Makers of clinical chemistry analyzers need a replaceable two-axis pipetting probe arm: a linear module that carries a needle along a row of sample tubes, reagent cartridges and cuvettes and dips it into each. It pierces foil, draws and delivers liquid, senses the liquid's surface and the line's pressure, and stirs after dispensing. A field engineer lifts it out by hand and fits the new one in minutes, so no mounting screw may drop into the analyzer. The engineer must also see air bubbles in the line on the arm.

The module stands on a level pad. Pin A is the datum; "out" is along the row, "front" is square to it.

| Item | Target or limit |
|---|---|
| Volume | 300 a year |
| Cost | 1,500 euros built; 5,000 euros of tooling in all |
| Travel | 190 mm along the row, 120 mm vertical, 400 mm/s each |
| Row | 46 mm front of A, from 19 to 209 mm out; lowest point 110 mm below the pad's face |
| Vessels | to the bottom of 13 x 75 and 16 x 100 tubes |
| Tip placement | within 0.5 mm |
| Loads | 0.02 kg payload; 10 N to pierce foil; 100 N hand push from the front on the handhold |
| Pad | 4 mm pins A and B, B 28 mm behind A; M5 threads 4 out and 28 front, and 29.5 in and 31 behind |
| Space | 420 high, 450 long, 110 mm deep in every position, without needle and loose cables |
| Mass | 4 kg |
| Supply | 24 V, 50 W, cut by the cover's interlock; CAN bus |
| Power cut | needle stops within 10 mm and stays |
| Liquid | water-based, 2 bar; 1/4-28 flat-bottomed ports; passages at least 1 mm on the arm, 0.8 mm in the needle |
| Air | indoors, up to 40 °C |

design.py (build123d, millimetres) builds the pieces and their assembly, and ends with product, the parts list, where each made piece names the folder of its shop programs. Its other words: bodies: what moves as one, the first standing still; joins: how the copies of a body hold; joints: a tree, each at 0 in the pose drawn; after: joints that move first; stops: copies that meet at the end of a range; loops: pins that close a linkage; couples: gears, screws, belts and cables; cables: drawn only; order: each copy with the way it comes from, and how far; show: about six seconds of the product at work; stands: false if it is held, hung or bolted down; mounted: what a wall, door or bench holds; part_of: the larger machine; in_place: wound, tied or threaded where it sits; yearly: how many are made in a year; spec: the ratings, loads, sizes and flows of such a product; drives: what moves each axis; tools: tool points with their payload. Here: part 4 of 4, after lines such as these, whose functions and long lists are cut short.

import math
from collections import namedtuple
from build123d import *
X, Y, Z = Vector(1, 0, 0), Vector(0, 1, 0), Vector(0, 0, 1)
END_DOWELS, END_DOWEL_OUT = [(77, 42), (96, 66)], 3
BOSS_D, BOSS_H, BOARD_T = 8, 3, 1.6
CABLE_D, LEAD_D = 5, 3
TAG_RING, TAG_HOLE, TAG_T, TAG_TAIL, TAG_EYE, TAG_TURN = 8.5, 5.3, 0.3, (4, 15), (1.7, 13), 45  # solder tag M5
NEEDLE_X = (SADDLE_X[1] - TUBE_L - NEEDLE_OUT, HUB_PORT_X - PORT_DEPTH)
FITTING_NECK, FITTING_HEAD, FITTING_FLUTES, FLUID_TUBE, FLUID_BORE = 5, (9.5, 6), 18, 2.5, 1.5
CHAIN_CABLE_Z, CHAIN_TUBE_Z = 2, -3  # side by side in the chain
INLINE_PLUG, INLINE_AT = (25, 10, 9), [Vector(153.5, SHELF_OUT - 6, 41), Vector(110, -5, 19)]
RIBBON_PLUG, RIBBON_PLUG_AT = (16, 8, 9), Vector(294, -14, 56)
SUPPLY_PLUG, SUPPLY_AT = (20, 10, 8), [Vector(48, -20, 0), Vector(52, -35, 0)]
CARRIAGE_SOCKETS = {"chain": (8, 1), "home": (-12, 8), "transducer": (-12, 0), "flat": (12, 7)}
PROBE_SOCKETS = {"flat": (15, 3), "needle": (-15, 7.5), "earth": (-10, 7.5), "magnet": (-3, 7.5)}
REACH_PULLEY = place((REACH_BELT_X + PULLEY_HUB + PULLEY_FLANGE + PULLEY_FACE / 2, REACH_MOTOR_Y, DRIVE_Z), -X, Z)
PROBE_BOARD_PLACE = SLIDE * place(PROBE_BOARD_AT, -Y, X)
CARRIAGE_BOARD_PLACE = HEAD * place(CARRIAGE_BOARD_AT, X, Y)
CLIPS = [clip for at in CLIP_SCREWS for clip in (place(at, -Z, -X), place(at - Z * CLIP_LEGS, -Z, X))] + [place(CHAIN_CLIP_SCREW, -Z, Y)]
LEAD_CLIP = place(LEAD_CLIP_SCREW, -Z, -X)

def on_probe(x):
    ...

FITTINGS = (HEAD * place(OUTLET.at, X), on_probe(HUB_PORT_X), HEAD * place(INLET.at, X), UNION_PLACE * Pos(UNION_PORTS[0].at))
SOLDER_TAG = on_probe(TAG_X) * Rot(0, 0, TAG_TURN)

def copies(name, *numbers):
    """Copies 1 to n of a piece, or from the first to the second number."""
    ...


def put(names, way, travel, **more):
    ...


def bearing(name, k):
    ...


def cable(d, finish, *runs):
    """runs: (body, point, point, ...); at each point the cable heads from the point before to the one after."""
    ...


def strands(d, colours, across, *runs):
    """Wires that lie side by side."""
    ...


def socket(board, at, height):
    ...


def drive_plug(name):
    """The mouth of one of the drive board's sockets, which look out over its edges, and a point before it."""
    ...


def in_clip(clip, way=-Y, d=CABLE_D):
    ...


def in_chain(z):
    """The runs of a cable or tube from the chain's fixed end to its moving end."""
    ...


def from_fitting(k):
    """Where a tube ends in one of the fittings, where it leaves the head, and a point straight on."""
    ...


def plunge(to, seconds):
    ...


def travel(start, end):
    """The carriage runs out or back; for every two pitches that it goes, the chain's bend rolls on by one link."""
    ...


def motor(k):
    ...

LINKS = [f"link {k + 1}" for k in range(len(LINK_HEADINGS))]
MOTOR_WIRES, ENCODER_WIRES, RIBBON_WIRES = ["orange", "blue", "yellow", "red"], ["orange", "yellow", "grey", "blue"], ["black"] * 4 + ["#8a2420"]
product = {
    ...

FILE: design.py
    # 5 V, 0.5 A from a step-down converter on the drive board, for the encoders, switches and transducer, and from it 3.3 V for the logic. Commands come by the CAN cable.
    # Reach and lift motors: one stepper driver each (1.7 A r.m.s., the motors' rating), by an 8-core cable and an inline plug.
    # The encoders come back by screened cores of the same cables, through filters, to two quadrature timers of the controller; a third timer counts the level signal.
    # The analyzer's bonding strap pushes onto the earth tab, whose screw stays in place. The frame is masked under the tab, as its anodising insulates.
    # Reach home switch: its own 3-core lead. Chain cable, 8 cores, to the carriage board: 24 V, 5 V, ground, mixer return, lift home, pressure, level and screen.
    # The analyzer's pump is joined to the union on the chain tray; its tube runs beside the cable through the chain to the manifold's upper end.
    # Cable and tube are tied to both end brackets of the chain; the ties aren't drawn
    # Flat cables are drawn as wires side by side
    # Carriage board: lift home switch, transducer ribbon, and the flat cable to the probe board, which feeds the level sensing needle and the mixer magnet (24 V, 0.1 A).
    "cables": [
        cable(CABLE_D, "black rubber", ("frame", *drive_plug("supply"), *in_clip(CLIPS[1]), (78, 8, 10), (76, -8, 6), (68, -19, 3.5), SUPPLY_AT[0] + Vector(SUPPLY_PLUG[0] / 2, 0, 3.5))),
        cable(CABLE_D, "black rubber", ("frame", *drive_plug("bus"), *in_clip(CLIPS[0]), (97, 5, 8), (90, -16, 4.5), (78, -33, 3.5), SUPPLY_AT[1] + Vector(SUPPLY_PLUG[0] / 2, 0, 3.5))),
        cable(CABLE_D, "black rubber", ("frame", *drive_plug("reach"), *in_clip(CLIPS[3]), (101, 5, 14.5), (90, -2, 15.5), (89, -13, 24), (102, -24, 38), (123, -29, 44), (134, -32, 45), INLINE_AT[0] + Vector(-INLINE_PLUG[0] / 2, 0, 4))),
        cable(CABLE_D, "black rubber", ("frame", *drive_plug("lift"), *in_clip(CLIPS[2]), (135, 10, 13.5), (137, 1, 14.5), (131, -5, 20), INLINE_AT[1] + Vector(INLINE_PLUG[0] / 2, 0, 4))),
        *strands(1.3, MOTOR_WIRES, Z, ("frame", (201, -23, 52), (200, -26.5, 51.5), (193, -29.5, 49), (180, -29.5, 46), (171, -30, 45), (166, -30, 45))),
        *strands(1.3, ENCODER_WIRES, Z, ("frame", (215.5, -40, 52), (214, -44, 51), (206, -45, 49), (190, -37, 46), (174, -34, 45), (166, -34, 45))),
        *strands(1.3, MOTOR_WIRES, Y, ("frame", (82, -43, 52), (88, -43, 52), (99, -37, 49), (104, -29, 41), (97, -19, 29), (92, -10, 25), (94, -5, 24.5), (97.5, -5, 24.5))),
        *strands(1.3, ENCODER_WIRES, Y, ("frame", (99, -57.5, 52), (105, -56, 51.5), (114, -44, 48), (113, -33, 43), (102, -21, 28), (93, -12, 21), (93.5, -5, 21), (97.5, -5, 21))),
        cable(LEAD_D, "black rubber", ("frame", *drive_plug("home"), (102, 130, 22), (99, 160, 24), *in_clip(LEAD_CLIP, Y, LEAD_D), (103, 235, 24.5), (111, 252, 29), (114, 264, 36), (114, 272, 36.6), (114, 279, 36.6))),
        cable(CABLE_D, "black rubber", ("frame", *drive_plug("chain"), (127, 122, 22), *in_clip(CLIPS[4], X), (157, 123, 19.5), (168, 127, 18)), *in_chain(CHAIN_CABLE_Z),
              ("carriage", (252, 37, 19), (268, 32, 22), (290, 33, 31), (301, 34.5, 45), (299, 34, 59), socket(CARRIAGE_BOARD_PLACE, CARRIAGE_SOCKETS["chain"], 9), socket(CARRIAGE_BOARD_PLACE, CARRIAGE_SOCKETS["chain"], 4))),
        cable(FLUID_TUBE, "clear", ("frame", *from_fitting(3), (172, 131, 13)), *in_chain(CHAIN_TUBE_Z),
              ("carriage", (250, 33, 13), (266, 19, 16), (292, 8, 29), (309, 4, 50), (308, 3, 69), (297, 2.5, 78.5), *from_fitting(2)[::-1])),
        cable(2.5, "grey plastic", ("carriage", (246, 60, 69), (247.5, 54, 69), (253, 48, 71), (261, 44.5, 76), (270, 43, 79.5), (282, 42, 79.5), (294, 38, 78), (303, 29, 73), (303, 17, 70),
                                    socket(CARRIAGE_BOARD_PLACE, CARRIAGE_SOCKETS["home"], 12), socket(CARRIAGE_BOARD_PLACE, CARRIAGE_SOCKETS["home"], 4))),
        *strands(1.2, RIBBON_WIRES, Z, ("carriage", (238, -2, 62), (238, -10, 59), (241, -18, 48), (250, -21, 41), (268, -22, 43), (286, -21, 53), (299, -22, 55), (314, -36, 55), (338, -43, 55), (358, -39, 55), (377, -23, 55),
                                        (367, -13, 55), (338, -13, 56), (312, -14, 60), RIBBON_PLUG_AT + Vector(RIBBON_PLUG[0] / 2, 0, 4))),
        *strands(1.2, RIBBON_WIRES, Z, ("carriage", RIBBON_PLUG_AT + Vector(-RIBBON_PLUG[0] / 2, 0, 4), (281, -12, 60), (280, -6, 60), (286, -1, 60), (294, 4, 60.5), (295, 10, 61.5),
                                        socket(CARRIAGE_BOARD_PLACE, CARRIAGE_SOCKETS["transducer"], 8), socket(CARRIAGE_BOARD_PLACE, CARRIAGE_SOCKETS["transducer"], 4))),
        *strands(1.25, ["black"] * 8, Z, ("slide", socket(PROBE_BOARD_PLACE, PROBE_SOCKETS["flat"], 2), (284, 75, 77.5), (310, 76, 74), (335, 76, 72)), ("carriage", (351, 64, 72), (335, 53, 72), (310, 53, 72), (284, 53, 72), (270, 52, 71), (266, 45, 70), (269, 38, 68.5), (276, 37, 68.5))),
        cable(FLUID_TUBE, "clear", ("carriage", *from_fitting(0), (275, -14, 80), (282, -14, 80), (305, -10, 78), (332, 6, 80), (344, 18, 82), (350, 34, 85), (350, 53, 86)),
              ("slide", (336, 68, 84.5), (311, 74, 85), (285, 68, 86), *from_fitting(1)[::-1])),
        cable(0.8, "white plastic", ("slide", socket(PROBE_BOARD_PLACE, PROBE_SOCKETS["needle"], 0), (239, 73.5, 85.5), (237.5, 73.5, 91), (239, 74, 95), (SOLDER_TAG * Pos(TAG_EYE[1], 0, 0)).position)),
        cable(1.3, "yellow plastic", ("slide", socket(PROBE_BOARD_PLACE, PROBE_SOCKETS["earth"], 0), (243, 73.5, 88), (233, 75, 91), (222, 77, 90))),
        cable(1.3, "yellow plastic", ("slide", (195.4, 78, 86), (190, 78.5, 87), (178, 77, 90), (165, 73.5, 90), (150, 74, 90), (138, 76, 91), (132, 73.5, 90))),
        *strands(1, ["grey"] * 2, Z, ("slide", socket(PROBE_BOARD_PLACE, PROBE_SOCKETS["magnet"], -BOARD_T), (249, 81, 84), (230, 82, 85), (200, 82, 87), (178, 79, 90), (160, 75, 90), (140, 78, 86), (124, 77.5, 84), (115.5, 77.5, 84))),
        *strands(1, ["grey"] * 2, Z, ("slide", (96.5, 77.5, 84), (94, 77.3, 84), (91, 77, 84))),
    ],
    "order": [
        put("Frame-1", Z, 0),
        put(copies("Thumbscrew", 2), X, 10), put("Earth tab-1", Z, 10), put("Earth screw-1", Z, 10), put(copies("Rail pin", 2), Z, 25), put(copies("End plate pin", 2), Y, 20),
        put("Home switch-1", Y, 30), put("Switch screw-1", Z, 45),
        put(bearing("Spline", 1), -Y, 40),
        {"group": "reach motor", "steps": [put(motor(1), Z, 0), put("Motor plate-1", -X, 25), put(copies("Motor screw", 4), -X, 10), put("Reach pulley-1", -X, 20),
                                           put("Pulley set screw-1", Z, 8), put("Pulley set screw-2", REACH_PULLEY.y_axis.direction, 8)]},
        put("@reach motor", X, 30), put(copies("Motor plate screw", 4), X, 65),
        put("Tension block-1", X, 15), put(copies("Tension block screw", 2), X, 15), put("Jack screw-1", Y, 15),
        {"group": "lift idler", "steps": [put("Lift idler-1", Z, 0), put(bearing("Lift idler", 1), -Y, 8), put("Axle spacer-1", Y, 10), put(bearing("Lift idler", 2), Y, 8)]},
        {"group": "carriage", "steps": [
            put("Carriage-1", Z, 0),
            put(bearing("Sleeve", 2), -Y, 30), put("Lift pulley-1", Z, 30), put("Spline sleeve-1", -Y, 35), put(bearing("Sleeve", 1), -Y, 10),
            put("@lift idler", Z, 30), put("Axle shim-1", Z, 25), put("Lift idler axle-1", -Y, 25), put("Axle screw-1", Y, 25),
            put(copies("Stop pin", 2), -Y, 15), put(copies("Stop sleeve", 2), Y, 8),
            {"put": ["Lift belt-1"], "in_place": "threaded"},
            put("Bumper-1", -Y, 5), put("Bumper-2", Y, 5), put("Home flag-1", -Z, 10), put(copies("Flag screw", 2), -Z, 10),
            put(["Lift rail-1", "Lift block-1"], Z, 10), put(copies("Lift rail screw", 2), Z, 15), put("Home switch-2", Z, 10), put("Switch screw-2", Z, 15),
            put("Chain bracket-1", -Z, 10), put(copies("Chain bracket screw", 2), -Z, 35)]},
        put("@carriage", Z, 80),
        put(["Reach rail-1", "Reach block-1"], Y, 300), put(copies("Rail washer", 2), Z, 30), put(copies("Reach rail screw", 2), Z, 30), put(copies("Reach block screw", 4), -Z, 25),
        put(["Reach idler-1", "Reach idler inner ring-1"], Y, 30), put("Reach idler axle-1", X, 30),
        {"put": ["Reach belt-1"], "in_place": "threaded"},
        {"put": ["Reach clamp-1"], "path": [[0, 0, 2], [0, 30, 0], [25, 0, 0], [0, 0, 40]]}, put(copies("Reach clamp screw", 2), -Z, 25),
        {"put": ["End plate-1"], "path": [[0, -END_DOWEL_OUT - 1, 0], [0, 0, 45]]}, put(copies("End plate screw", 2), Y, 20),
        put("Spline shaft-1", Y, 290), put(bearing("Spline", 2), Y, 30),
        put(["Coupling motor hub-1", "Coupling disc-1", "Coupling spline hub-1"], -Y, 35),
        {"group": "lift motor", "steps": [put(motor(2), Z, 0), put("Lift motor plate-1", Y, 25), put(copies("Motor screw", 5, 8), Y, 10)]},
        put("@lift motor", -Y, 25), put(copies("Motor plate screw", 5, 8), -Y, 65),
        {"put": ["Clamp jaw-1"], "path": [[0, 0, -6], [0, 40, 0], [0, 0, 40]]}, {"put": ["Clamp block-1"], "path": [[-30, 0, 0], [0, 0, 20]]}, put("Jaw screw-1", Z, 20),
        {"group": "slide", "steps": [
            put("Slide bracket-1", Z, 0), put(copies("Holder pin", 2), Z, 10), put("Mixer magnet-1", Z, 10), put("Magnet screw-1", -Z, 10), put("Pole plate-1", Z, 10), put(copies("Pole screw", 2), Z, 10),
            put("Home flag-2", -Z, 10), put(copies("Flag screw", 3, 4), -Z, 10), put("Probe board-1", Y, 10), put(copies("Probe board screw", 2), Y, 10)]},
        put("@slide", Z, 20), put([*copies("Sunk bracket screw", 3), *copies("Clamp block screw", 2)], Z, 15),
        {"group": "probe holder", "steps": [put("Probe holder-1", Z, 0), put("Insulator-1", X, 12), put("Hub insert-1", X, 10), put("Contact plate-1", Z, 10), put(copies("Contact screw", 2), Z, 10)]},
        put("@probe holder", Z, 20), put(["Holder screw-1", "Bracket screw-1"], Z, 20),
        {"group": "probe tube", "steps": [put("Probe tube-1", Z, 0), put("Needle guide-1", X, 10), put("Needle guide-2", -X, 10), put("Needle ring-1", X, 5)]},
        put("@probe tube", Z, 15), put("Saddle-1", Z, 10), put([*copies("Long saddle screw", 2), *copies("Saddle screw", 4)], Z, 15),
        {"group": "needle", "steps": [put("Needle hub-1", Z, 0), put("Needle-1", -X, 15), put("Needle sleeve-1", -X, 275)]},
        put("Solder tag-1", Z, 15), put("@needle", X, 300), put("Tube fitting-2", X, 10), put("Magnet plug-1", Z, 15),
        put("Head arm-1", X, 20), put(copies("Head arm screw", 2), X, 12),
        put("Tongue-1", -Z, 10), put(copies("Tongue screw", 2), -Z, 10),
        put("Cable guide-1", X, 15), put(copies("Standoff", 2), X, 10), put("Carriage board-1", X, 10), put(copies("Carriage board screw", 2), X, 10),
        {"group": "manifold", "steps": [put("Manifold-1", Z, 0), put("Channel plug-1", -X, 8), put("Channel plug-2", -Y, 12),
                                        {"put": ["Tube fitting-1"], "path": [[8, 0, 0], [0, -20, 0]]}, put("Tube fitting-3", X, 10), put("Pressure transducer-1", -Z, 10)]},
        put("@manifold", Z, 35), put("Handle-1", Z, 35), put(copies("Manifold sleeve", 2), Z, 20), put(copies("Manifold washer", 2), Z, 5), put(copies("Manifold screw", 2), Z, 30),
        put(copies("Handle screw", 2), -Y, 15),
        put("Shield-1", -Y, 45), put(copies("Shield screw", 2), -X, 10),
        {"group": "drive board", "steps": [put("Drive board-1", Z, 0), put(copies("Thermal pad", 2), Z, 10)]},
        put("@drive board", -Z, 25), put(copies("Drive board screw", 4), -Z, 25), put("Case-1", -Z, 30), put(copies("Case screw", 4), -Z, 30),
        put("Chain tray-1", -Z, 25), put(copies("Tray screw", 2), -Z, 25), put("Pump union-1", Y, 25), put("Union nut-1", -Y, 25), put("Tube fitting-4", Y, 10),
        put("Chain fixed end-1", -Z, 30), put(copies("Chain screw", 2), -X, 10), put("Chain moving end-1", -Z, 30), put(copies("Chain screw", 3, 4), X, 10),
        *[{"put": [name], "in_place": "opened"} for name in copies("Chain link", len(LINKS))],
        *[put(name, -Z, 20) for name in (*copies("Cable clip", len(CLIPS)), "Lead clip-1")], put(copies("Clip washer", 4), -Z, 15), put([*copies("Clip screw", 2), *copies("Short clip screw", 2)], -Z, 20),
        put(copies("Inline plug", 2), -Y, 60), put(copies("Supply plug", 2), -X, 60), put("Ribbon plug-1", -Z, 30),
    ],
    "show": [plunge(50, 0.5), *travel(0, 7), plunge(-70, 0.8), plunge(50, 0.8), *travel(7, 2), plunge(-60, 0.8), plunge(0, 0.5), *travel(2, 0)],
    "spec": {
        "grams": 3250,
        "volts": 24,
        "watts": 50,
        "loads": [{"on": "Needle-1", "newtons": 10, "way": X}, {"on": "Handle-1", "newtons": 100, "way": -Z}],  # piercing a foil; a hand
        "mates": [["Motor plate-1", "NEMA 17"], ["Lift motor plate-1", "NEMA 17"]],
        "flows": [  # through the manifold, and through the needle; the tubes join them to each other and to the pump
            {"of": "water", "bar": 2, "in": (FITTINGS[2] * Pos(0, 0, 9)).position, "out": (FITTINGS[0] * Pos(0, 0, 9)).position, "bore": 1},
            {"of": "water", "bar": 2, "in": (FITTINGS[1] * Pos(0, 0, 9)).position, "out": on_probe(NEEDLE_X[0] + 2).position, "bore": 0.8},
        ],
    },
}
